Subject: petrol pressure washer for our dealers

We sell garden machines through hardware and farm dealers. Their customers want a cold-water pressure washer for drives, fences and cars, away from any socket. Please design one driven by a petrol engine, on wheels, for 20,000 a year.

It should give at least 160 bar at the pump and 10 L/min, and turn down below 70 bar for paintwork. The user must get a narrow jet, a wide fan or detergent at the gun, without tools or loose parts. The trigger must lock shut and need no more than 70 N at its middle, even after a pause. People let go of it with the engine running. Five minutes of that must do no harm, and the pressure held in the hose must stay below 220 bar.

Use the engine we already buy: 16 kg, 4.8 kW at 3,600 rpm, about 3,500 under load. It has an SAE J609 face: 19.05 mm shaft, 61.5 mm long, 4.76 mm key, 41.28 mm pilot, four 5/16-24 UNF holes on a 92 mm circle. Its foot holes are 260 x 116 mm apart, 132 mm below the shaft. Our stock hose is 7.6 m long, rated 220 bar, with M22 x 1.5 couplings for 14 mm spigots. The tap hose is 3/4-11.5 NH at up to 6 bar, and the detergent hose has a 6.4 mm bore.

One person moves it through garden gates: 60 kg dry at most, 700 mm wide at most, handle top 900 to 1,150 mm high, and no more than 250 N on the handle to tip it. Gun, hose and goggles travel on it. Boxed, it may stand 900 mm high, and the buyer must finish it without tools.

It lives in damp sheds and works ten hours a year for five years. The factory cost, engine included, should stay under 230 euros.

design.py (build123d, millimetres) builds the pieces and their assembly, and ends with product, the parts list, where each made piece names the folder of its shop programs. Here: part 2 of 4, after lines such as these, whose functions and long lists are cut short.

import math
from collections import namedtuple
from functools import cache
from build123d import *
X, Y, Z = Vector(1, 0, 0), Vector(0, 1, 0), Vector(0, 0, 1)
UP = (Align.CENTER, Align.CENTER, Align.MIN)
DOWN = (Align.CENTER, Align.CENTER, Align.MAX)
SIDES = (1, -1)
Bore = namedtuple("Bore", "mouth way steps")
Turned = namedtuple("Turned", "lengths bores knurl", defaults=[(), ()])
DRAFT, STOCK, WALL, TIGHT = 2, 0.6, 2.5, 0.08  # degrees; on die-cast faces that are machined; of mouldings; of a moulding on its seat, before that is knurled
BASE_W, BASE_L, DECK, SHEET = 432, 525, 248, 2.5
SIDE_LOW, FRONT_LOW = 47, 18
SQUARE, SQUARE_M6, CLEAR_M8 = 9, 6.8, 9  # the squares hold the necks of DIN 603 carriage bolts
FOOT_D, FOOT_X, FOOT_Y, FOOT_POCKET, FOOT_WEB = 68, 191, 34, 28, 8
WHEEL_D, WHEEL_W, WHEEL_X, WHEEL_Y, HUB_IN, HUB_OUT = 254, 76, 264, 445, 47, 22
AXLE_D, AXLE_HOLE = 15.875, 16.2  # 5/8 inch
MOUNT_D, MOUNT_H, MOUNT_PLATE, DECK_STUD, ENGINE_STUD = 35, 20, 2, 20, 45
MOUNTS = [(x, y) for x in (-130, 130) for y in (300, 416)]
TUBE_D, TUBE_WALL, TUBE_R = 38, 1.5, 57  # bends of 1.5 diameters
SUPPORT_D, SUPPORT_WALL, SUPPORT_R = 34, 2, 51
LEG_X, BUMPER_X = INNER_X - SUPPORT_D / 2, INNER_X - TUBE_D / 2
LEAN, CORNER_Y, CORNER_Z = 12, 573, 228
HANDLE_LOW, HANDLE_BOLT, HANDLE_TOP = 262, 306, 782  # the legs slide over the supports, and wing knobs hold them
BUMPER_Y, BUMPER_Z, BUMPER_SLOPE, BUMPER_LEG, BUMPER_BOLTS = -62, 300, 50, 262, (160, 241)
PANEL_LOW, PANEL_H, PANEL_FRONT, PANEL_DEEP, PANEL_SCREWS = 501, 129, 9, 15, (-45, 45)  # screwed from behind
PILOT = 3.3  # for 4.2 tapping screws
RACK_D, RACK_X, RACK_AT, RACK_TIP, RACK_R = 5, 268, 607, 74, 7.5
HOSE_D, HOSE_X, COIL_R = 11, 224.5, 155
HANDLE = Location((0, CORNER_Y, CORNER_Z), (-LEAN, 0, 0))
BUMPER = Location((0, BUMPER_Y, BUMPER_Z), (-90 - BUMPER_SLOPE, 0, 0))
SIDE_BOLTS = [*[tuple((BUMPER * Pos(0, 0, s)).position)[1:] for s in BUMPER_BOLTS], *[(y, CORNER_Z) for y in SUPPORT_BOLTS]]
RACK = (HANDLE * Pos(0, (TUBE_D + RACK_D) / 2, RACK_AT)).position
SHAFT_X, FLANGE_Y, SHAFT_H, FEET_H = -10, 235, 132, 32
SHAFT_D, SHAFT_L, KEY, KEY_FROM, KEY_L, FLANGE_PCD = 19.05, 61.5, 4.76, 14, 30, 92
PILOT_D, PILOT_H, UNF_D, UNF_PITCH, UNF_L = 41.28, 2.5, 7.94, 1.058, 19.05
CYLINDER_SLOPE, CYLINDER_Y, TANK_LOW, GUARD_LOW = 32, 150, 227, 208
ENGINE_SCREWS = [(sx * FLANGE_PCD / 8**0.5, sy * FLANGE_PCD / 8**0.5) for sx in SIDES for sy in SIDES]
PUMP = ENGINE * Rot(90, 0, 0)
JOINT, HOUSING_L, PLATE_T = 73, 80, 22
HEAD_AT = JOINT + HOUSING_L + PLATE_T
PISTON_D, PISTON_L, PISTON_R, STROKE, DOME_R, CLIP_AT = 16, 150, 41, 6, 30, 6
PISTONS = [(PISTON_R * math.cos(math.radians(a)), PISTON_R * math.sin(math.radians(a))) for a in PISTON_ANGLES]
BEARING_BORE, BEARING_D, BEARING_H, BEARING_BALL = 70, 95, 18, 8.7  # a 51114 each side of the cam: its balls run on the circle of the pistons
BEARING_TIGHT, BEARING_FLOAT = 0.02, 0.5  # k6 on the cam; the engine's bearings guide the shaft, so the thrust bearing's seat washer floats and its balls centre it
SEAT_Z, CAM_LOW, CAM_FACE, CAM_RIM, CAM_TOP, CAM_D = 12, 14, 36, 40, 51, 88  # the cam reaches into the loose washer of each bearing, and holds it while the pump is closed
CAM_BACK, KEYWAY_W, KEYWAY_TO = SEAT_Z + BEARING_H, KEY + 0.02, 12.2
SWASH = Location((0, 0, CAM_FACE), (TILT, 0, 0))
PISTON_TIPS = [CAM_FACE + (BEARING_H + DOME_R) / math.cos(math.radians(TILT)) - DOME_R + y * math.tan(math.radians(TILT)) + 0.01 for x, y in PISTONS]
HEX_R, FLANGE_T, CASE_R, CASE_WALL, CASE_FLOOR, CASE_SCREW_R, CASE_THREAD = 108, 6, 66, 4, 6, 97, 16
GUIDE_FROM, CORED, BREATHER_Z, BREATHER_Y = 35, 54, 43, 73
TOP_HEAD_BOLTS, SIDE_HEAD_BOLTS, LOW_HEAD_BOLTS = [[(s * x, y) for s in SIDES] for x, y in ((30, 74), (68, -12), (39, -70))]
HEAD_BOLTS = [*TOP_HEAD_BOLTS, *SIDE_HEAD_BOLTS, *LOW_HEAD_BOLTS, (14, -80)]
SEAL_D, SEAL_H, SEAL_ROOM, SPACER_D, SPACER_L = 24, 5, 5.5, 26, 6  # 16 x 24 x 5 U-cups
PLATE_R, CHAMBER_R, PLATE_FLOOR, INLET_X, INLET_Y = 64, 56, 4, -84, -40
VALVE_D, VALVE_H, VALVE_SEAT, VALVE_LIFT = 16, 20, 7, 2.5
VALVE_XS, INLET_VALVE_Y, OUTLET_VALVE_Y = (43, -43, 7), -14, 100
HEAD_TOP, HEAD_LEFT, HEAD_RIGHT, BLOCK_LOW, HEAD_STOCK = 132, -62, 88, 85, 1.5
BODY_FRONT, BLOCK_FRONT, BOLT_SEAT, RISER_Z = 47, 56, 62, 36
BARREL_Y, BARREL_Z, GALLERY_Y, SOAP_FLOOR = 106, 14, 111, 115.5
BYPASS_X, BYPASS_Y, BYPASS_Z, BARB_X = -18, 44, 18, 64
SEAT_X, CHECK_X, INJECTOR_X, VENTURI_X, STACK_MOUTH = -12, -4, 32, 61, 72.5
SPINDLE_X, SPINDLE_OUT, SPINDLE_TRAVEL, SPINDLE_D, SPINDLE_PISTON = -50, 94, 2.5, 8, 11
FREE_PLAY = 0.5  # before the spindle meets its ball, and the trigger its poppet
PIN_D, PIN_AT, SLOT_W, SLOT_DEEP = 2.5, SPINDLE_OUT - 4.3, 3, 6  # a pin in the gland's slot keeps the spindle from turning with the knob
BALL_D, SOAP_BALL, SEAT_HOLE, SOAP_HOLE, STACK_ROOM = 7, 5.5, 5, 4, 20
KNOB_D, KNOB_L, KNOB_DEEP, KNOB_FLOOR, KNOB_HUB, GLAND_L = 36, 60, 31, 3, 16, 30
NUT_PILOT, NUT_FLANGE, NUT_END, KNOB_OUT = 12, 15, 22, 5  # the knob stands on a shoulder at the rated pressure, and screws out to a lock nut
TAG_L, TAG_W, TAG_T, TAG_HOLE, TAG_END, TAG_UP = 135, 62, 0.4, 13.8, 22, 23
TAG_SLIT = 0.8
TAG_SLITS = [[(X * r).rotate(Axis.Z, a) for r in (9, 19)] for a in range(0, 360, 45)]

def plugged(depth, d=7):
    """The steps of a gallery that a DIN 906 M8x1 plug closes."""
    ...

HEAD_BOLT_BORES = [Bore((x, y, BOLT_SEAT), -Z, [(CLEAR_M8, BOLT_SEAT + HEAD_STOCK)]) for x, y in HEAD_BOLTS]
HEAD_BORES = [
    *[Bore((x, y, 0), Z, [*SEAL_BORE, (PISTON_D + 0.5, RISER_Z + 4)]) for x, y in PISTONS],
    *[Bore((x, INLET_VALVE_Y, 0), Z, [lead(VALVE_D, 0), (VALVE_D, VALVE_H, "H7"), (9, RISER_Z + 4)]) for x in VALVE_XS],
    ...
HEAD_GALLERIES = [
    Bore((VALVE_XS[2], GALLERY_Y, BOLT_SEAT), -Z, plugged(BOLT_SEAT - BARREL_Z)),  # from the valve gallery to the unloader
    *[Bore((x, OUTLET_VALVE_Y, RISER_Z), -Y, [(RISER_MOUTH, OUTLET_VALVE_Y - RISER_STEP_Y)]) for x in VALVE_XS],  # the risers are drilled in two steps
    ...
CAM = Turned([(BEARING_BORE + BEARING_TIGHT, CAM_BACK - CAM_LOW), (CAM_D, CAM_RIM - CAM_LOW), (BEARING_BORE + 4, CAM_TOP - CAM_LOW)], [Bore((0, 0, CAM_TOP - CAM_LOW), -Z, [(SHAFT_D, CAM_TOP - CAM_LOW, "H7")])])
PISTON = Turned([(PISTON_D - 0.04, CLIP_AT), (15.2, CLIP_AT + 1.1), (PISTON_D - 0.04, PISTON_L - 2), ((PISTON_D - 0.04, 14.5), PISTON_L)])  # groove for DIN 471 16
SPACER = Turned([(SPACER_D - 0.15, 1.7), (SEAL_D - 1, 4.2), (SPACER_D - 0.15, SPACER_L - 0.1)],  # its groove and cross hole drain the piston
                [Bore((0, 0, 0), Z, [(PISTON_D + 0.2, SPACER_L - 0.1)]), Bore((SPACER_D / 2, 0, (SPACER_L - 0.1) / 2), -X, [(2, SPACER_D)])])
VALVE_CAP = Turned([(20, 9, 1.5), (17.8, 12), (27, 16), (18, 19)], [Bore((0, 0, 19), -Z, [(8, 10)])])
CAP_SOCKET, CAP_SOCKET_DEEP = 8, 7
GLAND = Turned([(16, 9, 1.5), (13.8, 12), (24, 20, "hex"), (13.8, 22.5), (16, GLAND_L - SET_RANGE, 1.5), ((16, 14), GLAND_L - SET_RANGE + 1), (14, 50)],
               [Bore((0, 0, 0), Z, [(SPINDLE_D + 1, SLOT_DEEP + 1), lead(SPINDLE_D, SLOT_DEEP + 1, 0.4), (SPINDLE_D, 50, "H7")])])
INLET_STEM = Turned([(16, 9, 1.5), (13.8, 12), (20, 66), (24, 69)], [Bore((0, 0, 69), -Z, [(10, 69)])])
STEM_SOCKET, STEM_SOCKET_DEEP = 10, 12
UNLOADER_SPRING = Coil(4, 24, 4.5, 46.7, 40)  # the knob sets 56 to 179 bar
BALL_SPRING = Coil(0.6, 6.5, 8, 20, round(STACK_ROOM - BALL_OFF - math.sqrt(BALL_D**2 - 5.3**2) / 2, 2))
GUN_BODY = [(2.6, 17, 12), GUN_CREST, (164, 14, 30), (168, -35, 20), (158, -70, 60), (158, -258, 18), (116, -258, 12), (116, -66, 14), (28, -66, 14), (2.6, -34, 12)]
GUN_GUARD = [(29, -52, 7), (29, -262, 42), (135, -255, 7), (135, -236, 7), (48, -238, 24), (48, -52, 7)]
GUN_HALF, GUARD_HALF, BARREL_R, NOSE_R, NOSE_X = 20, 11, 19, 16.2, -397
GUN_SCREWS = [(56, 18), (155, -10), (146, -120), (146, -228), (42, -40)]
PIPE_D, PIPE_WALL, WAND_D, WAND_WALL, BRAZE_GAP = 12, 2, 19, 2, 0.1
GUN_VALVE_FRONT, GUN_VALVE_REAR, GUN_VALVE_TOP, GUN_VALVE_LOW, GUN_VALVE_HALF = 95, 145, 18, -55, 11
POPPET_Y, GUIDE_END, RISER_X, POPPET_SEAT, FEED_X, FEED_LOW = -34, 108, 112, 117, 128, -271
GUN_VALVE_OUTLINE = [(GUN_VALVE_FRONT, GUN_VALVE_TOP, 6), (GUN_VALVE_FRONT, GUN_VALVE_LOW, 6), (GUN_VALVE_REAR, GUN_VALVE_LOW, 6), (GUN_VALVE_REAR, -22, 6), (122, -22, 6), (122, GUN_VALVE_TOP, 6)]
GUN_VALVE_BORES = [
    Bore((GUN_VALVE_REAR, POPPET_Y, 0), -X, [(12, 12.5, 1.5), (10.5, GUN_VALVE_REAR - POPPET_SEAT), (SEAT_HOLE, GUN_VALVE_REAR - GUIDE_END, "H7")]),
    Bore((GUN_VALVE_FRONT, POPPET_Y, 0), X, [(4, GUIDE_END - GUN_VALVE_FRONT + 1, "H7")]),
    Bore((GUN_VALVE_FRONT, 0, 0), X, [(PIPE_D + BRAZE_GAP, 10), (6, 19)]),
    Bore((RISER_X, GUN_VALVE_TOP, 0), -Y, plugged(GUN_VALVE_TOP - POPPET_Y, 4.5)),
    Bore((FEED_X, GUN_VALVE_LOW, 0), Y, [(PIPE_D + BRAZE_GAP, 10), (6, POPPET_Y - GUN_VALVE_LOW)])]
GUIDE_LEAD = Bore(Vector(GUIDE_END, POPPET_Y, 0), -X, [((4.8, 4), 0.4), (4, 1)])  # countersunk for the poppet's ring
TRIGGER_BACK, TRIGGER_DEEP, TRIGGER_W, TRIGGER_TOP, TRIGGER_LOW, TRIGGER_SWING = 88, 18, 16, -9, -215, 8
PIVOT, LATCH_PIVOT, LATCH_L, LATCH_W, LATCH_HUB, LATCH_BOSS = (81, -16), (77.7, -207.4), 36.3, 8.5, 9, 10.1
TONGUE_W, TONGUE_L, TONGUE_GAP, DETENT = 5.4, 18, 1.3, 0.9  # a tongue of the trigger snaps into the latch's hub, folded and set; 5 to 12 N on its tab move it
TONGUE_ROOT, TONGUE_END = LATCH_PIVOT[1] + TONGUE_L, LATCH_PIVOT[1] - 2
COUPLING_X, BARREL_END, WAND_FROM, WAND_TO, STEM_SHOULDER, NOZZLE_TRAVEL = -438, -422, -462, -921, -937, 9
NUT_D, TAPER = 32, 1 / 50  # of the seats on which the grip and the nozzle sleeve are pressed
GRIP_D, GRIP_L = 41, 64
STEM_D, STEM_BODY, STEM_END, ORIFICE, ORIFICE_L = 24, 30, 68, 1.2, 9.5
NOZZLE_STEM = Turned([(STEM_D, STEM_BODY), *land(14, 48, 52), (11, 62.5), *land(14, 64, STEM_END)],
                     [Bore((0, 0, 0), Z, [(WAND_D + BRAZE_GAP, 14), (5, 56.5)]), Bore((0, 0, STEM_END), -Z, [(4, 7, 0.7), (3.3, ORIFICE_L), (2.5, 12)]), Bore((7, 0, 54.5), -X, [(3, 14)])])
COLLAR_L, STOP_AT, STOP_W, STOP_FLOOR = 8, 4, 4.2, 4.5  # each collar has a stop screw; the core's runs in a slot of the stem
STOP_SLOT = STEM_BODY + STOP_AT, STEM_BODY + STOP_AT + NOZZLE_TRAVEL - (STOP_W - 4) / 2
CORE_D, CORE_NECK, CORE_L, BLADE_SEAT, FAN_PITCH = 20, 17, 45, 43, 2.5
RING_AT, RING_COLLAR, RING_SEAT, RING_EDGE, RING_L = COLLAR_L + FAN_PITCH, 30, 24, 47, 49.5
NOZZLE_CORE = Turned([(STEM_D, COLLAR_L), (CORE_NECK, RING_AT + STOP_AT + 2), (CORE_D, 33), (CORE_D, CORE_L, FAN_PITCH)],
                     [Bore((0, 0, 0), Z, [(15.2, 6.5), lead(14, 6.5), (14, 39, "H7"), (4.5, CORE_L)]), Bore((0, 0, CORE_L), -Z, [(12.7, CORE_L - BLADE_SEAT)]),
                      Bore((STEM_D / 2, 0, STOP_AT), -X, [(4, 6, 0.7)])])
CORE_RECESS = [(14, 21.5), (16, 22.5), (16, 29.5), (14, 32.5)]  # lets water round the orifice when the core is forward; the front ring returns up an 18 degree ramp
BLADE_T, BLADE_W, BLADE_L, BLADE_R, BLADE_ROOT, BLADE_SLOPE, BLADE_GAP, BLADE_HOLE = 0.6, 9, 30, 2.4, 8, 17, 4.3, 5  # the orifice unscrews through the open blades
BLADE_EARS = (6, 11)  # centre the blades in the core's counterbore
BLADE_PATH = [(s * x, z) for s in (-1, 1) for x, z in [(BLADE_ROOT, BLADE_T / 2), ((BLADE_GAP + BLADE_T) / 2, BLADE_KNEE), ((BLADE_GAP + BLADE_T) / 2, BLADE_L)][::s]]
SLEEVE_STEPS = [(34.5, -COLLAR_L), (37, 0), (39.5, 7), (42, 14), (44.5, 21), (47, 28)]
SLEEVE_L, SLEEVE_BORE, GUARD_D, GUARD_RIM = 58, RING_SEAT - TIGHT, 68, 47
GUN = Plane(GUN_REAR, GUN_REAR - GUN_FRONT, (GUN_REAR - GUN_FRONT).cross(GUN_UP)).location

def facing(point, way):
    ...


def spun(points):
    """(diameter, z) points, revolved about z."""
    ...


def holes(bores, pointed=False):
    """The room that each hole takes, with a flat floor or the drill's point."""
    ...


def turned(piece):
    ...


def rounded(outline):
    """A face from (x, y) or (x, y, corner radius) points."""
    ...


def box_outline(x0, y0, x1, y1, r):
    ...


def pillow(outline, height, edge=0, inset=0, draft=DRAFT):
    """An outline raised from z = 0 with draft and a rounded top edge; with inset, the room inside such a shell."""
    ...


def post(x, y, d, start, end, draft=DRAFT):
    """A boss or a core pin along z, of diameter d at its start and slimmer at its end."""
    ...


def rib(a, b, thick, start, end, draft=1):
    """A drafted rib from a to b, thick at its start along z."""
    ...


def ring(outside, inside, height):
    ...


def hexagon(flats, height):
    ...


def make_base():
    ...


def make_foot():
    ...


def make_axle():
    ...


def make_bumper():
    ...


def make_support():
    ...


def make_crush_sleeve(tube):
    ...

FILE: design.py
@cache
def head_forging():
    back, top, root = -HEAD_STOCK, HEAD_TOP + 3, BODY_FRONT - 6
    body = [(-56, 100, 8), (-56, -45, 20), (-39, -70, 8), (14, -80, 8), (39, -70, 8), (56, -45, 20), (56, 100, 8)]
    with BuildPart() as block:  # holds the outlet valves
        add(rib((HEAD_LEFT - 3, (BLOCK_LOW + top) / 2), (2 - HEAD_LEFT, (BLOCK_LOW + top) / 2), top - BLOCK_LOW, back, BLOCK_FRONT, DRAFT))
        fillet(block.faces().sort_by(Axis.Z)[-1].edges().filter_by(Axis.Y), 18)
        with Locations((0, 0, BLOCK_FRONT - 3)):  # swellings over the valve gallery and the middle valve
            add(pillow(box_outline(-32, GALLERY_Y - 6, 2, GALLERY_Y + 6, 5.5), 6, 3))
            add(pillow(box_outline(VALVE_XS[2] - 13, BLOCK_LOW + 4, VALVE_XS[2] + 13, HEAD_TOP - 1.5, 6), 6.5, 3.2))
        add(post(VALVE_XS[2], GALLERY_Y, 15, BLOCK_FRONT - 1, BOLT_SEAT, 5))
    with BuildPart() as head:
        with Locations((0, 0, back)):
            add(pillow(body, BODY_FRONT - back, 4))
            add(pillow(box_outline(20, BARREL_Y - 15, HEAD_RIGHT + 2.5, top - 0.5, 8), 2 * BARREL_Z - back, 6))  # outlet barrel
        add(block.part)
        add(post(0, 0, 2 * PLATE_R + 2, back, 10, 3))
        add([post(x, y, 47, back, BODY_FRONT - 8, 3) for x, y in PISTONS[:2]])  # the upper cylinders swell out of the sides
        add([post(x, y, 23, back, BOLT_SEAT, 3) for x, y in HEAD_BOLTS])
        add([rib((x * 0.6, y), (x, y), 19, back, BODY_FRONT - 2, DRAFT) for x, y in SIDE_HEAD_BOLTS])
        for x, low in ((-47, -46), (-23.5, -69), (0, -74), (23.5, -73), (47, -46)):
            add(rib((x, low), (x, BLOCK_LOW + 4), 5.5, root, BOLT_SEAT - 3, 3))
        for y, reach in ((-44, 59), (-12, 62), (22, 61), (54, 57)):
            add(rib((-reach, y), (reach, y), 8, back, BOLT_SEAT - 4, DRAFT))
    return head.part


def make_head():
    with BuildPart() as head:
        add(head_forging())
        with BuildSketch():  # the machined faces
            Polygon((-HEX_R, -HEX_R), (HEAD_RIGHT, -HEX_R), (HEAD_RIGHT, HEAD_TOP), (HEAD_LEFT, HEAD_TOP), (HEAD_LEFT, 60), (-HEX_R, 60), align=None)
        extrude(amount=BOLT_SEAT, mode=Mode.INTERSECT)
        for room in [*holes([*HEAD_BOLT_BORES, *HEAD_BORES]), *holes(HEAD_GALLERIES, pointed=True)]:
            add(room, mode=Mode.SUBTRACT)
    return head.part


def make_cam():
    with BuildPart() as cam:
        with Locations((0, 0, CAM_LOW)):
            add(turned(CAM))
        with Locations(SWASH):  # the inclined seat of the front bearing
            add(ring(2 * CAM_D, BEARING_BORE + BEARING_TIGHT, 20), mode=Mode.SUBTRACT)
        Box(KEYWAY_TO, KEYWAY_W, CAM_TOP, align=(Align.MIN, Align.CENTER, Align.MIN), mode=Mode.SUBTRACT)
    return cam.part


def make_piston():
    with BuildPart() as piston:
        add(turned(PISTON))
        with BuildSketch(Plane.XZ):
            Rectangle(PISTON_D, 3, align=Align.MIN)
            with Locations((0, DOME_R)):
                Circle(DOME_R, mode=Mode.SUBTRACT)
        revolve(axis=Axis.Z, mode=Mode.SUBTRACT)
    return piston.part


def make_spring(coil):
    return ring(coil.outer, coil.outer - 2 * coil.wire, coil.fitted)


def socketed(piece, flats, deep):
    with BuildPart() as body:
        add(turned(piece))
        with Locations((0, 0, piece.lengths[-1][1] - deep)):
            add(hexagon(flats, deep), mode=Mode.SUBTRACT)
    return body.part


def make_valve_cap():
    return socketed(VALVE_CAP, CAP_SOCKET, CAP_SOCKET_DEEP)


def make_inlet_stem():
    return socketed(INLET_STEM, STEM_SOCKET, STEM_SOCKET_DEEP)


def make_gland():
    with BuildPart() as gland:
        add(turned(GLAND))
        Box(20, SLOT_W, SLOT_DEEP, align=UP, mode=Mode.SUBTRACT)
    return gland.part


def knob_room():
    return post(0, 0, KNOB_D - 7, 0, KNOB_DEEP, 1) + Solid.make_cylinder((KNOB_HUB - TIGHT) / 2, KNOB_DEEP + NUT_END - NUT_FLANGE)


def make_knob():
    """z = 0 is the mouth toward the pump. The nut's flange takes the spring, so that the knob only turns the nut."""
    floor = KNOB_DEEP + KNOB_FLOOR
    with BuildPart() as knob:
        add(post(0, 0, KNOB_D, 0, KNOB_L, 1))
        fillet(knob.faces().sort_by(Axis.Z)[-1].edges(), 1.5)
        with PolarLocations(KNOB_D / 2 + 0.9, 10):  # flutes
            with Locations(Location((0, 0, 7), (0, -1.5, 0))):
                Cylinder(2.4, KNOB_L, align=UP, mode=Mode.SUBTRACT)
        add(post(0, 0, KNOB_D - 9.5, KNOB_L, floor, 1), mode=Mode.SUBTRACT)
        add(post(0, 0, KNOB_HUB + 6, floor, KNOB_DEEP + NUT_END - NUT_FLANGE))
        add(knob_room(), mode=Mode.SUBTRACT)
    return knob.part


def make_tag():
    with BuildPart() as tag:
        with BuildSketch():
            with Locations((TAG_END - TAG_L / 2, 0)):
                Rectangle(TAG_L, TAG_W)
            Circle(TAG_HOLE / 2, mode=Mode.SUBTRACT)
            for inner, outer in TAG_SLITS:
                SlotCenterPoint((inner + outer) / 2, outer, TAG_SLIT, mode=Mode.SUBTRACT)
        extrude(amount=TAG_T)
    return tag.part


def half_barrel(inset):
    with BuildPart() as barrel:
        with BuildSketch():
            Polygon((NOSE_X + inset, 0), (30, 0), (30, BARREL_R - inset), (-30, BARREL_R - inset), (NOSE_X + inset, NOSE_R - inset), align=None)
        revolve(axis=Axis.X, revolution_arc=180)
    return barrel.part


@cache
def shell_body(inset=0):
    return pillow(GUN_BODY, GUN_HALF, 9, inset) + pillow(GUN_GUARD, GUARD_HALF, 5, inset) + half_barrel(inset)


@cache
def shell_room(heads):
    """The inside of a gun shell with its openings; heads: the shell that takes the screws' heads."""
    with BuildPart() as room:
        add(shell_body(WALL))
        add([post(x, y, 13.6 if heads else 9.5, GUN_HALF, 0, 1) for x, y in GUN_SCREWS], mode=Mode.SUBTRACT)
        add(post(*PIVOT, 9.5, GUN_HALF, TRIGGER_W / 2 + 0.3, 1), mode=Mode.SUBTRACT)
        add([rib((x, -w), (x, w), 2, GUN_HALF, 0, 0.75) for x, w in ((-200, 20), (-20, 20), (66, 10))], mode=Mode.SUBTRACT)  # saddles of the tubes
        add([rib((110, y), (165, y), 2, GUN_HALF, 0, 0.75) for y in (-90, -200)], mode=Mode.SUBTRACT)
        with Locations(facing((NOSE_X - 1, 0, 0), X)):
            Cylinder(PIPE_D / 2, 70 - NOSE_X, align=UP)
        with Locations(facing((FEED_X, FEED_LOW, 0), Y)):
            Cylinder(PIPE_D / 2, 190, align=UP)
        add(rib((TRIGGER_BACK - TRIGGER_DEEP - 0.2, -65), (100, -65), 16, 0, TRIGGER_W / 2 + 0.6, 1))  # opening for the trigger
        add(post(*PIVOT, 4.1, 0, 15.3, 0.1))
        if not heads:
            add([post(x, y, PILOT + 0.1, 0, 15, 0.5) for x, y in GUN_SCREWS])
        split(bisect_by=Plane.XY)
    return room.part


def gun_shell(heads):
    with BuildPart() as shell:
        add(shell_body())
        add(shell_room(heads), mode=Mode.SUBTRACT)
        if heads:
            add([post(x, y, 9, GUN_HALF, 4, 1) + Solid.make_cylinder(2.25, 5, Plane((x, y, 0))) for x, y in GUN_SCREWS], mode=Mode.SUBTRACT)
    return shell.part


def make_right_shell():
    return gun_shell(False)


def make_left_shell():
    return mirror(gun_shell(True), Plane.XY)


TRIGGER_OUTLINE = box_outline(-TRIGGER_W / 2, TRIGGER_LOW, TRIGGER_W / 2, TRIGGER_TOP, 4.5)
TRIGGER_BORES = [Bore((TRIGGER_W / 2, y, TRIGGER_BACK - x), -X, [(d, TRIGGER_W)]) for (x, y), d in ((PIVOT, 4.2), (LATCH_PIVOT, 2.95))]


def trigger_room():
    return pillow(TRIGGER_OUTLINE, TRIGGER_DEEP, 3.5, WALL, draft=1)

def trigger_moulding():
    """A channel, open to the rear at z = 0."""
    floor, latch = TRIGGER_DEEP - WALL, TRIGGER_BACK - LATCH_PIVOT[0]
    with BuildPart() as trigger:
        add(pillow(TRIGGER_OUTLINE, TRIGGER_DEEP, 3.5, draft=1))
        add(trigger_room(), mode=Mode.SUBTRACT)
        add(rib((-6.5, POPPET_Y), (6.5, POPPET_Y), 4.4, TRIGGER_DEEP - 2, FREE_PLAY))  # presses the poppet
        add(rib((-6.5, LATCH_PIVOT[1] + 25), (6.5, LATCH_PIVOT[1] + 25), 2, TRIGGER_DEEP - 2, latch - 0.45))  # the latch folds onto this
        with BuildSketch(Plane.XY.offset(floor)):  # frees the tongue
            with Locations((0, TONGUE_ROOT)):
                Rectangle(TONGUE_W + 2 * TONGUE_GAP, TONGUE_ROOT - TONGUE_END + TONGUE_GAP, align=(Align.CENTER, Align.MAX))
                Rectangle(TONGUE_W, TONGUE_ROOT - TONGUE_END, align=(Align.CENTER, Align.MAX), mode=Mode.SUBTRACT)
        extrude(amount=WALL, mode=Mode.SUBTRACT)
        nub = floor - (latch + LATCH_HUB / 2 - DETENT)
        add(rib((-TONGUE_W / 2, LATCH_PIVOT[1]), (TONGUE_W / 2, LATCH_PIVOT[1]), 2 * nub, floor, floor - nub + 0.2, 45))
    return trigger.part


def make_trigger():
    with BuildPart() as trigger:
        add(trigger_moulding())
        add(holes(TRIGGER_BORES), mode=Mode.SUBTRACT)
    return trigger.part


def make_latch():
    with BuildPart() as latch:
        add([post(0, 0, LATCH_HUB, 0, LATCH_W / 2, 1), post(0, 0, 6, 0, LATCH_BOSS / 2, 1)])
        add([rib((2.5, 0), (2.5, LATCH_L), 3.9, 0, LATCH_W / 2), rib((2.5, LATCH_L - 4), (12.5, LATCH_L - 4), 3, 0, LATCH_W / 2 - 1)])
        with BuildSketch():  # notches for the tongue
            with PolarLocations(LATCH_HUB / 2 - DETENT + 1.97, 2, 180, 180):
                RegularPolygon(2, 4)
        extrude(amount=LATCH_W / 2, taper=-1, mode=Mode.SUBTRACT)
        mirror(about=Plane.XY)
        Cylinder(1.65, LATCH_BOSS, mode=Mode.SUBTRACT)
    return latch.part


def gun_valve_forging():
    with BuildPart() as valve:
        add(pillow(GUN_VALVE_OUTLINE, GUN_VALVE_HALF, 3, draft=3))
        mirror(about=Plane.XY)
    return valve.part


def make_gun_valve():
    with BuildPart() as valve:
        add(gun_valve_forging())
        for room in holes([*GUN_VALVE_BORES, GUIDE_LEAD]):
            add(room, mode=Mode.SUBTRACT)
    return valve.part


BARREL_L, FEED_L, WAND_L = GUN_VALVE_FRONT + 10 - BARREL_END, GUN_VALVE_LOW + 10 - FEED_LOW, WAND_FROM - WAND_TO


def make_barrel_tube():
    return ring(PIPE_D, PIPE_D - 2 * PIPE_WALL, BARREL_L)


def make_feed_tube():
    return ring(PIPE_D, PIPE_D - 2 * PIPE_WALL, FEED_L)


def make_wand_tube():
    return ring(WAND_D, WAND_D - 2 * WAND_WALL, WAND_L)


def make_coupling_grip():
    """z = 0 is the front, pressed onto the nut; the rear holds the shells' noses together."""
    bore = NUT_D - TIGHT
    with BuildPart() as grip:
        add(post(0, 0, GRIP_D, 0, GRIP_L, 1))
        with PolarLocations(GRIP_D / 2 + 8.3, 8):  # flutes
            with Locations(Location((0, 0, 1), (0, -2.2, 0))):
                Cylinder(8, GRIP_L + 2, align=UP, mode=Mode.SUBTRACT)
        add(spun([(0, 0), (bore, 0), (bore + TAPER * GRIP_L, GRIP_L), (0, GRIP_L)]), mode=Mode.SUBTRACT)
    return grip.part


def make_nozzle_stem():
    with BuildPart() as stem:
        add(turned(NOZZLE_STEM))
        with BuildSketch(Plane.YZ.offset(STOP_FLOOR)):
            SlotCenterPoint((0, sum(STOP_SLOT) / 2), (0, STOP_SLOT[1]), STOP_W)
        extrude(amount=STEM_D, mode=Mode.SUBTRACT)
    return stem.part


def make_nozzle_core():
    with BuildPart() as core:
        add(turned(NOZZLE_CORE))
        add(spun([(0, CORE_RECESS[0][1]), *CORE_RECESS, (0, CORE_RECESS[-1][1])]), mode=Mode.SUBTRACT)
        with Locations((0, 0, BLADE_SEAT)):  # keeps the blades from turning
            Box(STEM_D, BLADE_W + 0.2, CORE_L, align=UP, mode=Mode.SUBTRACT)
    return core.part


def make_fan_blades():
    with BuildPart() as blades:
        with BuildSketch(Plane.XZ):
            with BuildLine():
                FilletPolyline(*BLADE_PATH, radius=BLADE_R + BLADE_T / 2)
            trace(line_width=BLADE_T)
        extrude(amount=BLADE_W / 2, both=True)
        Box(*BLADE_EARS, BLADE_T, align=UP)
        Cylinder(BLADE_HOLE / 2, 2 * BLADE_T, mode=Mode.SUBTRACT)
    return blades.part


def sleeve_bore():
    return spun([(0, -COLLAR_L), (RING_COLLAR + 0.6, -COLLAR_L), (RING_COLLAR + 0.3, 0), (SLEEVE_BORE, 0), (SLEEVE_BORE - TAPER * SLEEVE_L, SLEEVE_L), (0, SLEEVE_L)])


def make_nozzle_sleeve():
    rim, bore = GUARD_RIM, SLEEVE_BORE
    ends = [z for d, z in SLEEVE_STEPS[1:]] + [rim - 9]
    outside = [p for (d, z), end in zip(SLEEVE_STEPS, ends) for p in ((d, z), (d + 0.5, end))]
    with BuildPart() as web:
        add(rib((12, 0), (GUARD_D / 2, 0), 2.6, 2, SLEEVE_L, 0.6))
        add(spun([(0, 2), (34.5, 2), (45, rim - 8), (GUARD_D - 2, rim - 1.5), (GUARD_D - 3, rim), (bore + 2, SLEEVE_L), (0, SLEEVE_L)]), mode=Mode.INTERSECT)
    with BuildPart() as sleeve:
        add(spun([(0, -COLLAR_L), *outside, (GUARD_D - 0.2, rim - 3), (GUARD_D, rim), (GUARD_D - 5, rim), (43, rim - 7), (32.5, 3), (bore + 4.8, 3), (bore + 3.6, SLEEVE_L), (0, SLEEVE_L)]))
        with PolarLocations(0, 4):  # ribs between the guard and the mouth
            add(web.part)
        add(sleeve_bore(), mode=Mode.SUBTRACT)
        add(rib((0, 0), (GUARD_D / 2, 0), 5.5, -COLLAR_L, -1.5), mode=Mode.SUBTRACT)  # reaches the stop screw
    return sleeve.part


# Bought units


def prism(outline, start, end):
    """An outline in x and z, from one y to another."""
    with BuildPart() as body:
        with BuildSketch(Plane.XZ.offset(-start)):
            add(rounded(outline))
        extrude(amount=start - end)
    return body.part


def bolt_head(point, way, flats=13):
    return facing(point, way) * (Solid.make_cylinder(0.68 * flats, 2) + hexagon(flats, 0.6 * flats))


CYLINDER = Plane((0, CYLINDER_Y, 0), Y, X.rotate(Axis.Y, -CYLINDER_SLOPE))


def make_engine():
    cover = [(126, -140, 4), (134, -70, 40), (137, -10, 90), (100, 62, 30), (92, 96, 14), (62, 104, 14), (40, 124, 20), (10, 154, 20), (-28, 152, 20), (-56, 118, 40), (-112, 50, 70), (-112, -140, 4)]
    case = [(120, -125, 4), (124, 0, 90), (80, 92, 40), (40, 150, 14), (-40, 150, 30), (-102, 50, 70), (-102, -125, 4)]
    lugs = [(49, 136), (-53, 128), (88, 70), (140, -26), (82, -126), (-70, -126), (-108, 10)]
    with BuildPart() as engine:
        add([prism(cover, 6, 24), prism(case, 24, 205)])
        with Locations(facing((0, 0, 0), Y)):
            Cylinder(64, 7, align=UP)  # flange
        for x, z in lugs:
            add([Solid.make_cylinder(14, 40, Plane((x, 8, z), z_dir=Y)), bolt_head((x, 8.5, z), -Y)])
        with Locations((-SHAFT_X, 120, -SHAFT_H)):
            Box(286, 160, FEET_H, align=UP)
        with Locations(*[(x - SHAFT_X, y - FLANGE_Y, -SHAFT_H) for x, y in MOUNTS]):
            Cylinder(CLEAR_M8 / 2, FEET_H, align=UP, mode=Mode.SUBTRACT)
        with Locations((-100, 24, 40)):  # upper oil filler
            Cylinder(15, 52, align=UP)
            with Locations((0, 0, 49)):
                Cylinder(11, 3, align=UP, mode=Mode.SUBTRACT)
        with Locations(facing((122, 38, -88), (1, 0, 0.7))):  # oil fill cap
            Cylinder(14, 36, align=UP)
            with Locations((0, 0, 40)):
                Box(24, 7, 14)
        with Locations(CYLINDER):
            Cylinder(54, 190, align=UP)
            for k in range(4):  # cylinder fins
                with Locations((0, 0, 150 + 10 * k)):
                    add(pillow(box_outline(-84, -84, 70, 78, 20), 3.5, draft=0))
            with Locations((0, 0, 186)):  # head
                Box(126, 126, 60, align=UP)
                with GridLocations(0, 15, 1, 9):
                    Box(156, 4, 52, align=UP)
            with Locations((0, 0, 245)):  # valve cover
                add(pillow(box_outline(-76, -76, 76, 76, 36), 6, draft=0))
                add(pillow([(-66, -32, 14), (-32, -66, 14), (32, -66, 14), (66, -32, 14), (66, 32, 14), (32, 60, 14), (-32, 60, 14), (-66, 32, 14)], 52, 4, draft=6))
                for x, y in ((-78, 0), (16, -78), (78, 0)):
                    add([Solid.make_cylinder(12, 6, Plane((x, y, 0))), bolt_head((x, y, 6), Z, 10)])
            add([Solid.make_cylinder(13, 42, Plane((-76, -68, 186))), bolt_head((-76, -68, 228), Z)])
        with Locations((150, 150, 150)):
            Cylinder(18, GUARD_LOW - 150, align=UP)  # exhaust pipe
        with Locations((-5, 120, 140)):
            Box(90, 130, TANK_LOW - 140, align=UP)  # tank stand
        add(prism(box_outline(-109, 171, 41, 208, 3), 35, 58))  # control bracket and levers
        add([prism(box_outline(-92, 192, 20, 202, 2), 20, 36), prism([(-128, 196), (-100, 196), (-100, 208), (-120, 208), (-120, 226), (-128, 226)], 32, 38), prism(box_outline(24, 196, 52, 208, 4), 26, 48)])
        add([bolt_head((-112, 32, 202), -Y, 7), bolt_head((41, 46, 184), X, 8)])
        add(prism([(58, 130, 30), (52, 200, 10), (170, 204, 4), (196, 160, 4), (128, 112, 4), (142, 62, 4), (100, 42, 10)], 56, 62))  # air baffle
        add([Solid.make_cylinder(10, 50, Plane((100, 58, 80), z_dir=Y)), bolt_head((100, 56, 80), -Y, 10)])
        with Locations(*[facing((x, 0, z), Y) for x, z in ENGINE_SCREWS]):
            Cylinder(UNF_D / 2, 18, align=UP, mode=Mode.SUBTRACT)
        with Locations(facing((0, 0, 0), Y)):
            Cylinder(PILOT_D / 2, PILOT_H + 1.5, align=UP, mode=Mode.SUBTRACT)
            Cylinder(SHAFT_D / 2 + 0.05, 30, align=UP, mode=Mode.SUBTRACT)
            with Locations((0, 0, 21.9)):
                Cylinder(13, 7.2, align=UP, mode=Mode.SUBTRACT)
    return engine.part


def make_engine_covers():
    with BuildPart() as covers:
        add(prism([(-125, -128, 110), (128, -128, 110), (128, 10, 20), (205, 60, 20), (150, 150, 30), (-125, 135, 110)], 236, 296))  # fan housing
        with Locations(facing((0, 205, 0), Y)):
            Cylinder(122, 32, align=UP)
        with Locations(facing((0, 296, 0), Y)):  # recoil starter
            Cone(98, 88, 40, align=UP)
            with PolarLocations(62, 14):
                with Locations((0, 0, 40)):
                    Box(36, 10, 12, mode=Mode.SUBTRACT)
        with Locations(Location((-78, 316, 78), (0, -45, 0))):
            Cylinder(8, 40)
            with Locations((0, 0, 24)):
                Cylinder(10, 72, rotation=(0, 90, 0))
        with Locations((0, 0, 14)):  # air filter, 14 clear of the handle support
            add(pillow(box_outline(120, 277, 239, 346, 5), 130, 4, draft=0))
        with Locations((239, 277, 114)):
            Box(8, 50, 3, mode=Mode.SUBTRACT)
        add(prism(box_outline(150, 50, 245, 170, 22), 241, 251))  # heat shield of the carburettor
    return covers.part


def make_muffler_guard():
    outline = [(57, 55, 40), (291, 55, 40), (291, 256, 40), (186, 256, 40), (57, 124, 40)]
    with BuildPart() as guard:
        add(pillow(outline, 105, draft=0))
        extrude(guard.faces().sort_by(Axis.Z)[-1], 30, taper=30)
        with BuildSketch(Plane.XY.offset(135)):  # louvre slots
            with Locations(Location((178, 150), -45)):
                with GridLocations(0, 22, 1, 11):
                    Rectangle(300, 10)
            add(offset(rounded(outline), -26, mode=Mode.PRIVATE), mode=Mode.INTERSECT)
            with Locations(Location((178, 150), -45)):
                with Locations((-30, 11), (22, 33), (14, -11)):
                    Rectangle(12, 36, mode=Mode.SUBTRACT)
        extrude(amount=-12, mode=Mode.SUBTRACT)
        with Locations(Plane((291, 150, 54), Y, X)):  # exhaust outlet
            add(Pos(0, 0, -8) * ring(64, 54, 8), mode=Mode.SUBTRACT)
            with PolarLocations(23.5, 20):
                Cylinder(2, 16, mode=Mode.SUBTRACT)
            with PolarLocations(41, 4):
                add(bolt_head((0, 0, 0), Z, 8))
    return Pos(0, 0, GUARD_LOW) * guard.part


TANK_OUTLINE, SEAM_H, TANK_H, FILLER = box_outline(-144, 50, 53, 304, 26), 65, 120, (-45, 170)


def make_fuel_tank():
    with BuildPart() as tank:
        add(pillow(TANK_OUTLINE, SEAM_H + 5, inset=5, draft=0))
        fillet(tank.faces().sort_by(Axis.Z)[0].edges(), 10)
        with Locations((0, 0, SEAM_H - 4)):
            add(pillow(TANK_OUTLINE, 8, 3, draft=0))
        for z, inset, r in ((SEAM_H + 4, 5, 22), (TANK_H - 18, 20, 18), (TANK_H, 38, 12)):
            with BuildSketch(Plane.XY.offset(z)):
                add(rounded(box_outline(-144 + inset, 50 + inset, 53 - inset, 304 - inset, r)))
        loft()
        with BuildSketch(Plane.XY.offset(TANK_H - 12)):  # spill channel round the filler
            with Locations((FILLER[0], FILLER[1] + 100)):
                SlotCenterToCenter(200, 92, rotation=90)
        extrude(amount=14, taper=-25, mode=Mode.SUBTRACT)
        with Locations((*FILLER, TANK_H - 13)):
            Cylinder(26, 13, align=UP)
    return Pos(0, 0, TANK_LOW) * tank.part


def make_fuel_cap():
    with BuildPart() as cap:
        Cylinder(33, 27, align=UP)
        fillet(cap.faces().sort_by(Axis.Z)[-1].edges(), 4)
        with PolarLocations(32, 12):
            Cylinder(3, 22, align=UP)
    return cap.part


def make_crankshaft():
    with BuildPart() as shaft:
        with Locations((0, 0, SHAFT_L)):
            Cylinder(SHAFT_D / 2 - 0.015, SHAFT_L + 29, align=DOWN)
        chamfer(shaft.faces().sort_by(Axis.Z)[-1].edges(), 1)
        with Locations((0, 0, -22)):
            Cylinder(12.5, 7, align=DOWN)  # held in its main bearing
        add(make_key(), mode=Mode.SUBTRACT)
    return shaft.part


def make_key():
    return Solid.make_box(KEY, KEY, KEY_L, Plane(((SHAFT_D - KEY) / 2, -KEY / 2, KEY_FROM)))


def make_tyre():
    half, r = WHEEL_W / 2, WHEEL_D / 2
    with BuildPart() as tyre:
        with BuildSketch(Plane.XZ):
            add(rounded([(68, -half + 6), (92, -half - 1, 40), (r - 4, -half + 1, 10), (r - 4, half - 1, 10), (92, half + 1, 40), (68, half - 6)]))
        revolve(axis=Axis.Z)
        with Locations(*[Rot(0, 0, 10 * k + 5 * (row % 2)) * Location((r - 4.2, 0, 11 * row), (45, 0, 0)) for k in range(36) for row in range(-2, 3)]):  # tread blocks
            Box(8, 11.5, 11.5)
        with Locations(*[Rot(0, 0, 10 * k + 5) * Pos(r - 8.5, 0, s * (half - 5.5)) for k in range(36) for s in SIDES]):  # shoulder blocks
            Box(14, 12, 12)
    return tyre.part


def make_rim():
    half = WHEEL_W / 2 - 6
    with BuildPart() as rim:
        add(spun([(16.1, -HUB_IN), (30, -HUB_IN), (30, 10), (112, 10), (128, -half - 3), (146, -half - 6), (146, -half - 3), (136, -half), (136, half), (146, half + 3), (146, half + 6),
                  (134, half + 5), (112, 16), (38, 16), (36, HUB_OUT), (16.1, HUB_OUT)]))
        with PolarLocations(31, 4):
            add(bolt_head((0, 0, 16), Z, 11))
        add(Solid.make_cylinder(4, 22, Plane((-42, -32, 13), z_dir=(0.3, 0.2, 1))))  # valve
    return rim.part


def make_push_nut():
    return spun([(AXLE_D - 0.09, 0), (28, 0), (28, 1.5), (21, 3), (20, 11), (17, 13), (0, 13), (0, 12.4), (18.8, 11), (19, 0.6), (AXLE_D - 0.09, 0.6)])


def make_tube_plug():  # inside the base
    bore = TUBE_D - 2 * TUBE_WALL
    ribs = [p for z in (-3, -6, -9) for p in ((bore - 4, z + 1), (bore + 0.08, z + 1), (bore + 0.08, z), (bore - 4, z - 1))]
    return spun([(0, 3), (TUBE_D - 3, 3), (TUBE_D - 0.5, 0), (bore - 4, 0), *ribs, (bore - 7, -10), (bore - 7, 1), (0, 1)])


def make_mount_plate(stud):
    return shank(8, stud) + Solid.make_cylinder(MOUNT_D / 2 - 0.3, MOUNT_PLATE)


def make_mount_rubber():
    return Pos(0, 0, MOUNT_PLATE) * Solid.make_cylinder(MOUNT_D / 2, MOUNT_H - 2 * MOUNT_PLATE)


def make_wing_knob():
    with BuildPart() as knob:
        Cylinder(13, 16, align=UP)
        with PolarLocations(17, 3):
            with Locations((0, 0, 10)):
                Box(20, 6, 12)
        Cylinder(3, 16, align=UP, mode=Mode.SUBTRACT)
    return knob.part


def make_hose():
    """Six and a half turns that hang from the origin, with a bend guard and an M22 coupling at each end."""
    cells, gap, points = [(2, 2), (2, 1), (2, 0), (1, 0), (0, 0), (0, 1), (0, 2)], HOSE_D + 0.2, []
    for step in range(-3, 12 * 6 + 4):
        turn, part = divmod(step, 12)
        a, b = cells[max(turn, 0)], cells[min(turn + 1, 6)]
        moved, spread = (1 - math.cos(math.pi * part / 12)) / 2, 1 + 0.5 * math.sin(math.pi * part / 12) ** 2
        x, layer = [p + (q - p) * moved for p, q in zip(a, b)]
        r = COIL_R + gap * (1 + (layer - 1) * spread)
        points.append(Vector(x * gap * spread, r * math.sin(math.pi * step / 6), r * math.cos(math.pi * step / 6) - COIL_R))
    ends = [points[0] + Vector(1, -6, -65), points[-1] + Vector(10, 4, -75)]
    with BuildPart() as hose:
        line = Edge.make_spline([ends[0], ends[0] + Z * 10, *points, ends[1] + Z * 10, ends[1]])
        with BuildSketch(Plane(ends[0], z_dir=line % 0)):
            Circle(HOSE_D / 2)
        sweep(path=Wire([line.trim(k / 14, (k + 1) / 14) for k in range(14)]))
        guard = [(14 + 1.4 * k + 2.5 * swell, 8 * k + z) for k in range(9) for swell, z in ((0, 0), (1, 2), (1, 6))]
        with Locations(*[facing(end + Z * 3, -Z) for end in ends]):
            add(spun([(0, 0), *guard, (26, 72), (29, 74), (29, 92), (22, 92), (22, 80), (0, 80)]))
            with PolarLocations(14, 10):
                with Locations((0, 0, 83)):
                    Box(3.5, 3, 16)
    return hose.part


GOGGLES_OUTLINE = [(8, -18, 34), (98, -18, 40), (98, -84, 22), (62, -98, 6), (98, -112, 22), (98, -178, 40), (8, -178, 34)]


def make_goggles():
    """Frame and strap, which hangs from the origin. The outline lies in x and y; the lens looks along z."""
    with BuildPart() as goggles:
        with BuildSketch(Plane.XY.offset(5)):
            add(rounded(GOGGLES_OUTLINE))
            add(offset(rounded(GOGGLES_OUTLINE), -4, mode=Mode.PRIVATE), mode=Mode.SUBTRACT)
        extrude(amount=40)
        with BuildLine(mode=Mode.PRIVATE) as path:
            FilletPolyline((50, -21), (24, 0.8), (-44, 0.8), (-52, -50), (-22, -92), (-52, -140), (-44, -200), (24, -200), (50, -175), radius=26)
        with BuildSketch(Plane((50, -21, 3.5), Z, path.wire() % 0)):
            Rectangle(7, 1.6)
        sweep(path=path.wire())
    return goggles.part


def make_lens():
    return Pos(0, 0, 41) * extrude(offset(rounded(GOGGLES_OUTLINE), -4), 2, dir=Z)

def make_race():
    """A thrust bearing's housing washer, its back on z = 0."""
    with BuildPart() as washer:
        add(ring(BEARING_D, BEARING_BORE + 2, (BEARING_H - 0.55 * BEARING_BALL) / 2))
        with Locations((0, 0, BEARING_H / 2 + 0.02 * BEARING_BALL - 0.01)):
            Torus((BEARING_BORE + BEARING_D) / 4, 0.52 * BEARING_BALL, mode=Mode.SUBTRACT)
    return washer.part


def make_balls():
    """Its shaft washer, with the balls and their cage."""
    circle = (BEARING_BORE + BEARING_D) / 2
    with BuildPart() as balls:
        add(ring(BEARING_D - 0.4, BEARING_BORE, (BEARING_H - 0.55 * BEARING_BALL) / 2))
        with Locations((0, 0, BEARING_H / 2 - 0.15 * BEARING_BALL)):
            add(ring(circle + 1.16 * BEARING_BALL, circle - 1.16 * BEARING_BALL, 0.3 * BEARING_BALL))
        with Locations((0, 0, BEARING_H / 2)):
            with PolarLocations(circle / 2, 18):
                Sphere(BEARING_BALL / 2)
    return balls.part


def make_u_cup():
    """Heel on z = 0, lips toward the pressure."""
    return spun([(PISTON_D + 0.3, 0), (SEAL_D - 0.3, 0), (SEAL_D + 0.8, 4), (SEAL_D - 0.4, SEAL_H), (21, SEAL_H), (20, 3), (19, SEAL_H), (PISTON_D + 0.4, SEAL_H), (PISTON_D - 0.8, 4)])


def make_valve_cage():
    """Seat and cage of a check valve cartridge."""
    with BuildPart() as cage:
        add(spun([(8, 0), (VALVE_D - 0.5, 0), (VALVE_D - 0.05, 0.7), (VALVE_D - 0.05, 1.8), (VALVE_D - 3.2, 1.8), (VALVE_D - 3.2, 4.5), (VALVE_D - 0.05, 4.5), (VALVE_D - 0.05, VALVE_SEAT), (13.5, VALVE_SEAT), (13, VALVE_H), (7, VALVE_H),
                  (7, VALVE_H - 2), (9.5, VALVE_H - 2), (9.5, VALVE_SEAT + 1.5 + VALVE_LIFT), (11, VALVE_SEAT + 1.5 + VALVE_LIFT), (11, VALVE_SEAT), (8, VALVE_SEAT)]))
        with Locations((0, 0, VALVE_SEAT)):
            for turn in (0, 90):
                Box(20, 5.5, VALVE_H - VALVE_SEAT - 2, rotation=(0, 0, turn), align=UP, mode=Mode.SUBTRACT)
    return cage.part


def make_valve_disc():
    return Pos(0, 0, VALVE_SEAT) * Cylinder(5.4, 1.5, align=UP)


def make_breather():
    with BuildPart() as breather:
        add(spun([(5, -9), (14, -9), (14, TAG_UP + TAG_T), (28, TAG_UP + TAG_T), (28, 38), (22, 38), (20, 43), (12, 46.5), (0, 47), (0, 32), (5, 32)]))
        with Locations((0, 0, 29)):
            Box(30, 10, 3, rotation=(0, 0, 45), mode=Mode.SUBTRACT)  # vent
    return breather.part


def make_thermal_valve():
    return spun([(0, -11), (14, -11), (14, 8), (15, 8), (15, 24), (11, 28), (5, 28), (5, 14), (0, 14)]) + Pos(0, 0, 1) * hexagon(17, 8)


def make_screen_washer():
    """A face gasket: the garden hose's end presses it on the stem's flange as the nut is drawn up."""
    with BuildPart() as washer:
        add(spun([(15, 0), (25.2, 0), (25.2, 3), (15, 3), (8, 8), (0, 8), (0, 7.5), (7.6, 7.5), (14.4, 2.6)]))
        with PolarLocations(0, 3):
            with Locations((0, 0, 6.5)):
                Box(16, 2.5, 5, mode=Mode.SUBTRACT)  # gauze
    return washer.part


def make_orifice():
    """Unscrews from the tip with a 2 mm key."""
    return spun([(ORIFICE, 0), (4, 0), (4, -5.5), (3.1, -6), (3.1, -ORIFICE_L), (2.2, -ORIFICE_L), (ORIFICE, -6)]) - Pos(0, 0, -2.5) * hexagon(2, 3)


# Standard parts


def shank(d, length):
    return spun([(0, 0), (d, 0), (d, 0.6 - length), (d - 1.2, -length), (0, -length)])


def make_socket_screw(d, length, head, key):
    return shank(d, length) + Cylinder(head / 2, d, align=UP) - Pos(0, 0, 0.45 * d) * hexagon(key, d)


def make_hex_bolt(d, length, flats, high):
    return shank(d, length) + hexagon(flats, high)


def make_button_screw():
    return shank(UNF_D, UNF_L) + spun([(0, 0), (13.9, 0), (13.9, 0.7), (12.7, 1.8), (9.5, 3.3), (5.8, 4.2), (0, 4.2)]) - Pos(0, 0, 1.5) * hexagon(4.76, 3)


def make_tapping_screw(length):
    return spun([(0, -length), (0.8, -length), (4.2, 3.4 - length), (4.2, 0), (8, 0), (8, 2), (5.2, 3.5), (0, 3.5)]) - [Pos(0, 0, 3.5) * Box(a, b, 3) for a, b in ((4, 0.9), (0.9, 4))]


def make_carriage_bolt(d, head, high, thread):
    dome = (head**2 / 4 + high**2) / (2 * high)
    with BuildPart() as bolt:
        with Locations((0, 0, high - dome)):
            Sphere(dome)
        split(bisect_by=Plane.XY)
        Box(d, d, d / 2 + 1, align=DOWN)
        Cylinder(0.45 * d, 50 - thread, align=DOWN)
        with Locations((0, 0, thread - 50)):
            add(shank(d, thread))
    return bolt.part


def make_nut(d, flats, high):
    return hexagon(flats, high) - Cylinder(d / 2, 3 * high)


def make_flange_nut():
    return make_nut(8, 13, 8) + spun([(8, 0), (17.9, 0), (17.9, 1.2), (13, 2.3), (8, 2.3)])


def make_lock_nut(d, flats, thread, high):
    return make_nut(d, flats, thread) + ring(flats - 1, d, high)


def make_plug(d, length, key):
    return shank(d, length) - Pos(0, 0, -0.55 * length) * hexagon(key, length)


def make_circlip():
    with BuildPart() as clip:
        with BuildSketch():
            with Locations((0, 0.44)):
                Circle(9.36)
            with Locations((0, -9)):
                Rectangle(10.1, 6)  # lugs
            Circle(11.3, mode=Mode.INTERSECT)
            Circle(7.6, mode=Mode.SUBTRACT)
            with Locations((0, -9)):
                Rectangle(3.3, 6, mode=Mode.SUBTRACT)
                with GridLocations(6.7, 0, 2, 1):
                    Circle(0.85, mode=Mode.SUBTRACT)
        extrude(amount=1)
    return clip.part


def make_o_ring(bore, cord):
    return Torus((bore + cord) / 2, cord / 2)


def make_dowel(d, length):
    return spun([(0, 0), (d - 0.8, 0), (d, 0.4), (d, length - 0.4), (d - 0.8, length), (0, length)])


def middle(piece, k):
    """The place of an O-ring in a turned piece's length k."""
    return Pos(0, 0, (piece.lengths[k - 1][1] + piece.lengths[k][1]) / 2)


def thread(male, d, pitch, start, end):
    return {"male": male, "d": d, "pitch": pitch, "from": list(start), "to": list(end)}


def threads(piece):
    """The threads of a turned piece, or of a list of holes."""
    lengths, bores = piece[:2] if isinstance(piece, Turned) else ([], piece)
    return [thread(male, d, kind[0], Vector(mouth) + way * start, Vector(mouth) + way * end)
            for male, (mouth, way, steps) in [(True, ((0, 0, 0), Z, lengths)), *[(False, bore) for bore in bores]]
            for (d, end, *kind), start in zip(steps, [0, *[step[1] for step in steps]]) if kind not in ([], ["hex"], ["H7"])]


def made(name, material, finish, shape=None, **more):
    return {name: {"folder": name.lower().replace(" ", "_"), "material": material, "finish": finish, **({"threads": threads(shape)} if shape else {}), **more}}


def bought(name, unit, material=None, finish=None, grams=None, *cut, **more):
    """cut: its threads along z, as (male, diameter, pitch, from, to)."""
    entry = {"bought": unit, "material": material, "finish": finish, "grams": grams, "threads": [thread(m, d, p, Z * a, Z * b) for m, d, p, a, b in cut], **more}
    return {name: {key: value for key, value in entry.items() if value}}


def copies(name, *numbers):
    return [f"{name}-{k}" for k in numbers]


def at(frame, *point):
    return list((frame * Pos(*point)).position)


def way(frame, direction):
    return list(Vector(at(frame, *direction)) - frame.position)


def put(names, direction, travel, **more):
    return {"put": names if isinstance(names, list) else [names], "from": list(direction), "travel": travel, **more}


def group(name, first, *steps):
    return {"group": name, "steps": [{"put": [first]}, *steps]}


def ringed(piece, *rings):
    """A piece with its O-rings stretched into their grooves."""
    return group(piece, piece, *[{"put": [name], "in_place": "opened"} for name in rings])


def slide(name, frame, direction, travel, on="frame", **more):
    return {"name": name, "type": "slide", "on": on, "moves": name, "at": list(frame.position), "axis": way(frame, direction), "range": travel, **more}


def hinge(name, frame, on="frame", **more):
    return {"name": name, "type": "hinge", "on": on, "moves": name, "at": list(frame.position), "axis": way(frame, Z), **more}


def spring(name, frame, coil, first, second):
    return {"copy": name, "from": [first, at(frame, 0, 0, 0)], "to": [second, at(frame, 0, 0, coil.fitted)]}


if __name__ == "__main__":
    HOUSING, HEAD = PUMP * Pos(0, 0, JOINT), PUMP * Pos(0, 0, HEAD_AT)
    CAM_HOUSING, PLATE, FLIP = HOUSING * Rot(0, 180, 0), HOUSING * Pos(0, 0, HOUSING_L), Rot(180, 0, 0)
    panel = HANDLE * Location((0, PANEL_DEEP - PANEL_FRONT, PANEL_LOW + PANEL_H / 2), (90, 0, 0))
    wheels = [Plane((s * WHEEL_X, WHEEL_Y, WHEEL_D / 2), Y * s, X * s).location for s in SIDES]
    feet = [Pos(s * FOOT_X, FOOT_Y, 0) for s in SIDES]
    mounts = [Pos(x, y, DECK) for x, y in MOUNTS]
    fasteners = [(Plane((s * BASE_W / 2, y, z), Y, X * s).location, d) for s in SIDES for (y, z), d in zip(SIDE_BOLTS, (TUBE_D, TUBE_D, SUPPORT_D, SUPPORT_D))]
    handle_bolts = [HANDLE * Plane((s * (LEG_X + TUBE_D / 2), 0, HANDLE_BOLT), Y, X * s).location for s in SIDES]
    goggles = Plane(RACK + Vector(RACK_X - 15, 0, RACK_D / 2), Y, X).location
    pistons = [PUMP * Pos(x, y, tip) for (x, y), tip in zip(PISTONS, PISTON_TIPS)]
    valves = [HEAD * Pos(x, INLET_VALVE_Y, 0) for x in VALVE_XS] + [HEAD * facing((x, OUTLET_VALVE_Y, RISER_Z), Y) for x in VALVE_XS]
    caps = [place * Pos(0, 0, VALVE_H) for place in valves[3:]]
    plugs = [HEAD * facing(mouth, -direction) for mouth, direction, steps in HEAD_GALLERIES + HEAD_BORES if steps[0] == plugged(0)[0]]
    barrel = lambda x, direction=X: HEAD * facing((x, BARREL_Y, BARREL_Z), direction)
    barb = lambda y: HEAD * facing((BARB_X, y, BARREL_Z), Y)
    forward = lambda x: GUN * facing((x, 0, 0), -X)
    spindle, gland, venturi = barrel(SPINDLE_X - SPINDLE_OUT), barrel(SPINDLE_X, -X), barrel(VENTURI_X)
    unloader_spring = gland * Pos(0, 0, GLAND_L)
    knob_nut = unloader_spring * Pos(0, 0, UNLOADER_SPRING.fitted - NUT_PILOT)
    ball_springs = [barrel(x + STACK_ROOM - BALL_SPRING.fitted) for x in (CHECK_X, INJECTOR_X)]
    inlet = PLATE * facing((INLET_X + 12, INLET_Y, PLATE_T / 2), -X)
    breather = HOUSING * Plane((0, BREATHER_Y, BREATHER_Z), X, Y).location
    poppet = GUN * facing((TRIGGER_BACK, POPPET_Y, 0), X)
    stem, core, spigot = forward(STEM_SHOULDER + STEM_BODY), forward(STEM_SHOULDER), forward(BARREL_END + 12)
    fan_ring, blades = core * Pos(0, 0, RING_AT), core * Pos(0, 0, BLADE_SEAT)
    trigger = GUN * Plane((TRIGGER_BACK, 0, 0), Z, -X).location
    front_bearing, rear_bearing = PUMP * SWASH, PUMP * Pos(0, 0, SEAT_Z)

    tyre, rim, push_nut, foot, support, flange_nut = make_tyre(), make_rim(), make_push_nut(), make_foot(), make_support(), make_flange_nut()
    frame_bolt, handle_bolt, foot_bolt = make_carriage_bolt(8, 20, 4.5, 22), make_carriage_bolt(6, 16, 3.5, 18), make_hex_bolt(8, 25, 13, 5.3)
    piston, spacer, u_cup, cage, disc, cap = make_piston(), turned(SPACER), make_u_cup(), make_valve_cage(), make_valve_disc(), make_valve_cap()
    head_bolt, case_screw, engine_screw, plug = make_socket_screw(8, 100, 13, 6), make_socket_screw(6, 20, 10, 5), make_button_screw(), make_plug(8, 8, 4)
    panel_screw, shell_screw, barrel_ring = make_tapping_screw(9.5), make_tapping_screw(16), make_o_ring(10.5, 2)
    race, balls, stop_screw = make_race(), make_balls(), make_plug(4, 6, 2)

    assembly = Compound(children=[
        make_base(),  # Base
        *[place * foot for place in feet],  # Foot
        *[place * Pos(0, 0, FRONT_LOW - FOOT_WEB - 2) * ring(24, 8.4, 2) for place in feet],  # Foot washer
        *[place * Pos(0, 0, FRONT_LOW - FOOT_WEB - 2) * FLIP * foot_bolt for place in feet],  # Foot bolt
        *[place * Pos(0, 0, FRONT_LOW + SHEET) * make_lock_nut(8, 13, 6.8, 9.2) for place in feet],  # Lock nut
        Pos(0, WHEEL_Y, WHEEL_D / 2) * make_axle(),  # Axle
        *[place * rim for place in wheels],  # Rim
        *[place * tyre for place in wheels],  # Tyre
        *[place * Pos(0, 0, HUB_OUT + 0.3) * push_nut for place in wheels],  # Push nut
        BUMPER * make_bumper(),  # Bumper
        *[BUMPER * Pos(s * BUMPER_X, 0, BUMPER_LEG) * make_tube_plug() for s in SIDES],  # Tube plug
        *[Pos(s * LEG_X, CORNER_Y, CORNER_Z) * support for s in SIDES],  # Handle support
        *[place * Pos(0, 0, -SHEET) * FLIP * make_crush_sleeve(d) for place, d in fasteners if d == TUBE_D],  # Bumper sleeve
        *[place * Pos(0, 0, -SHEET) * FLIP * make_crush_sleeve(d) for place, d in fasteners if d == SUPPORT_D],  # Support sleeve
        *[place * frame_bolt for place, d in fasteners[:4] + fasteners[5:]],  # Frame bolt
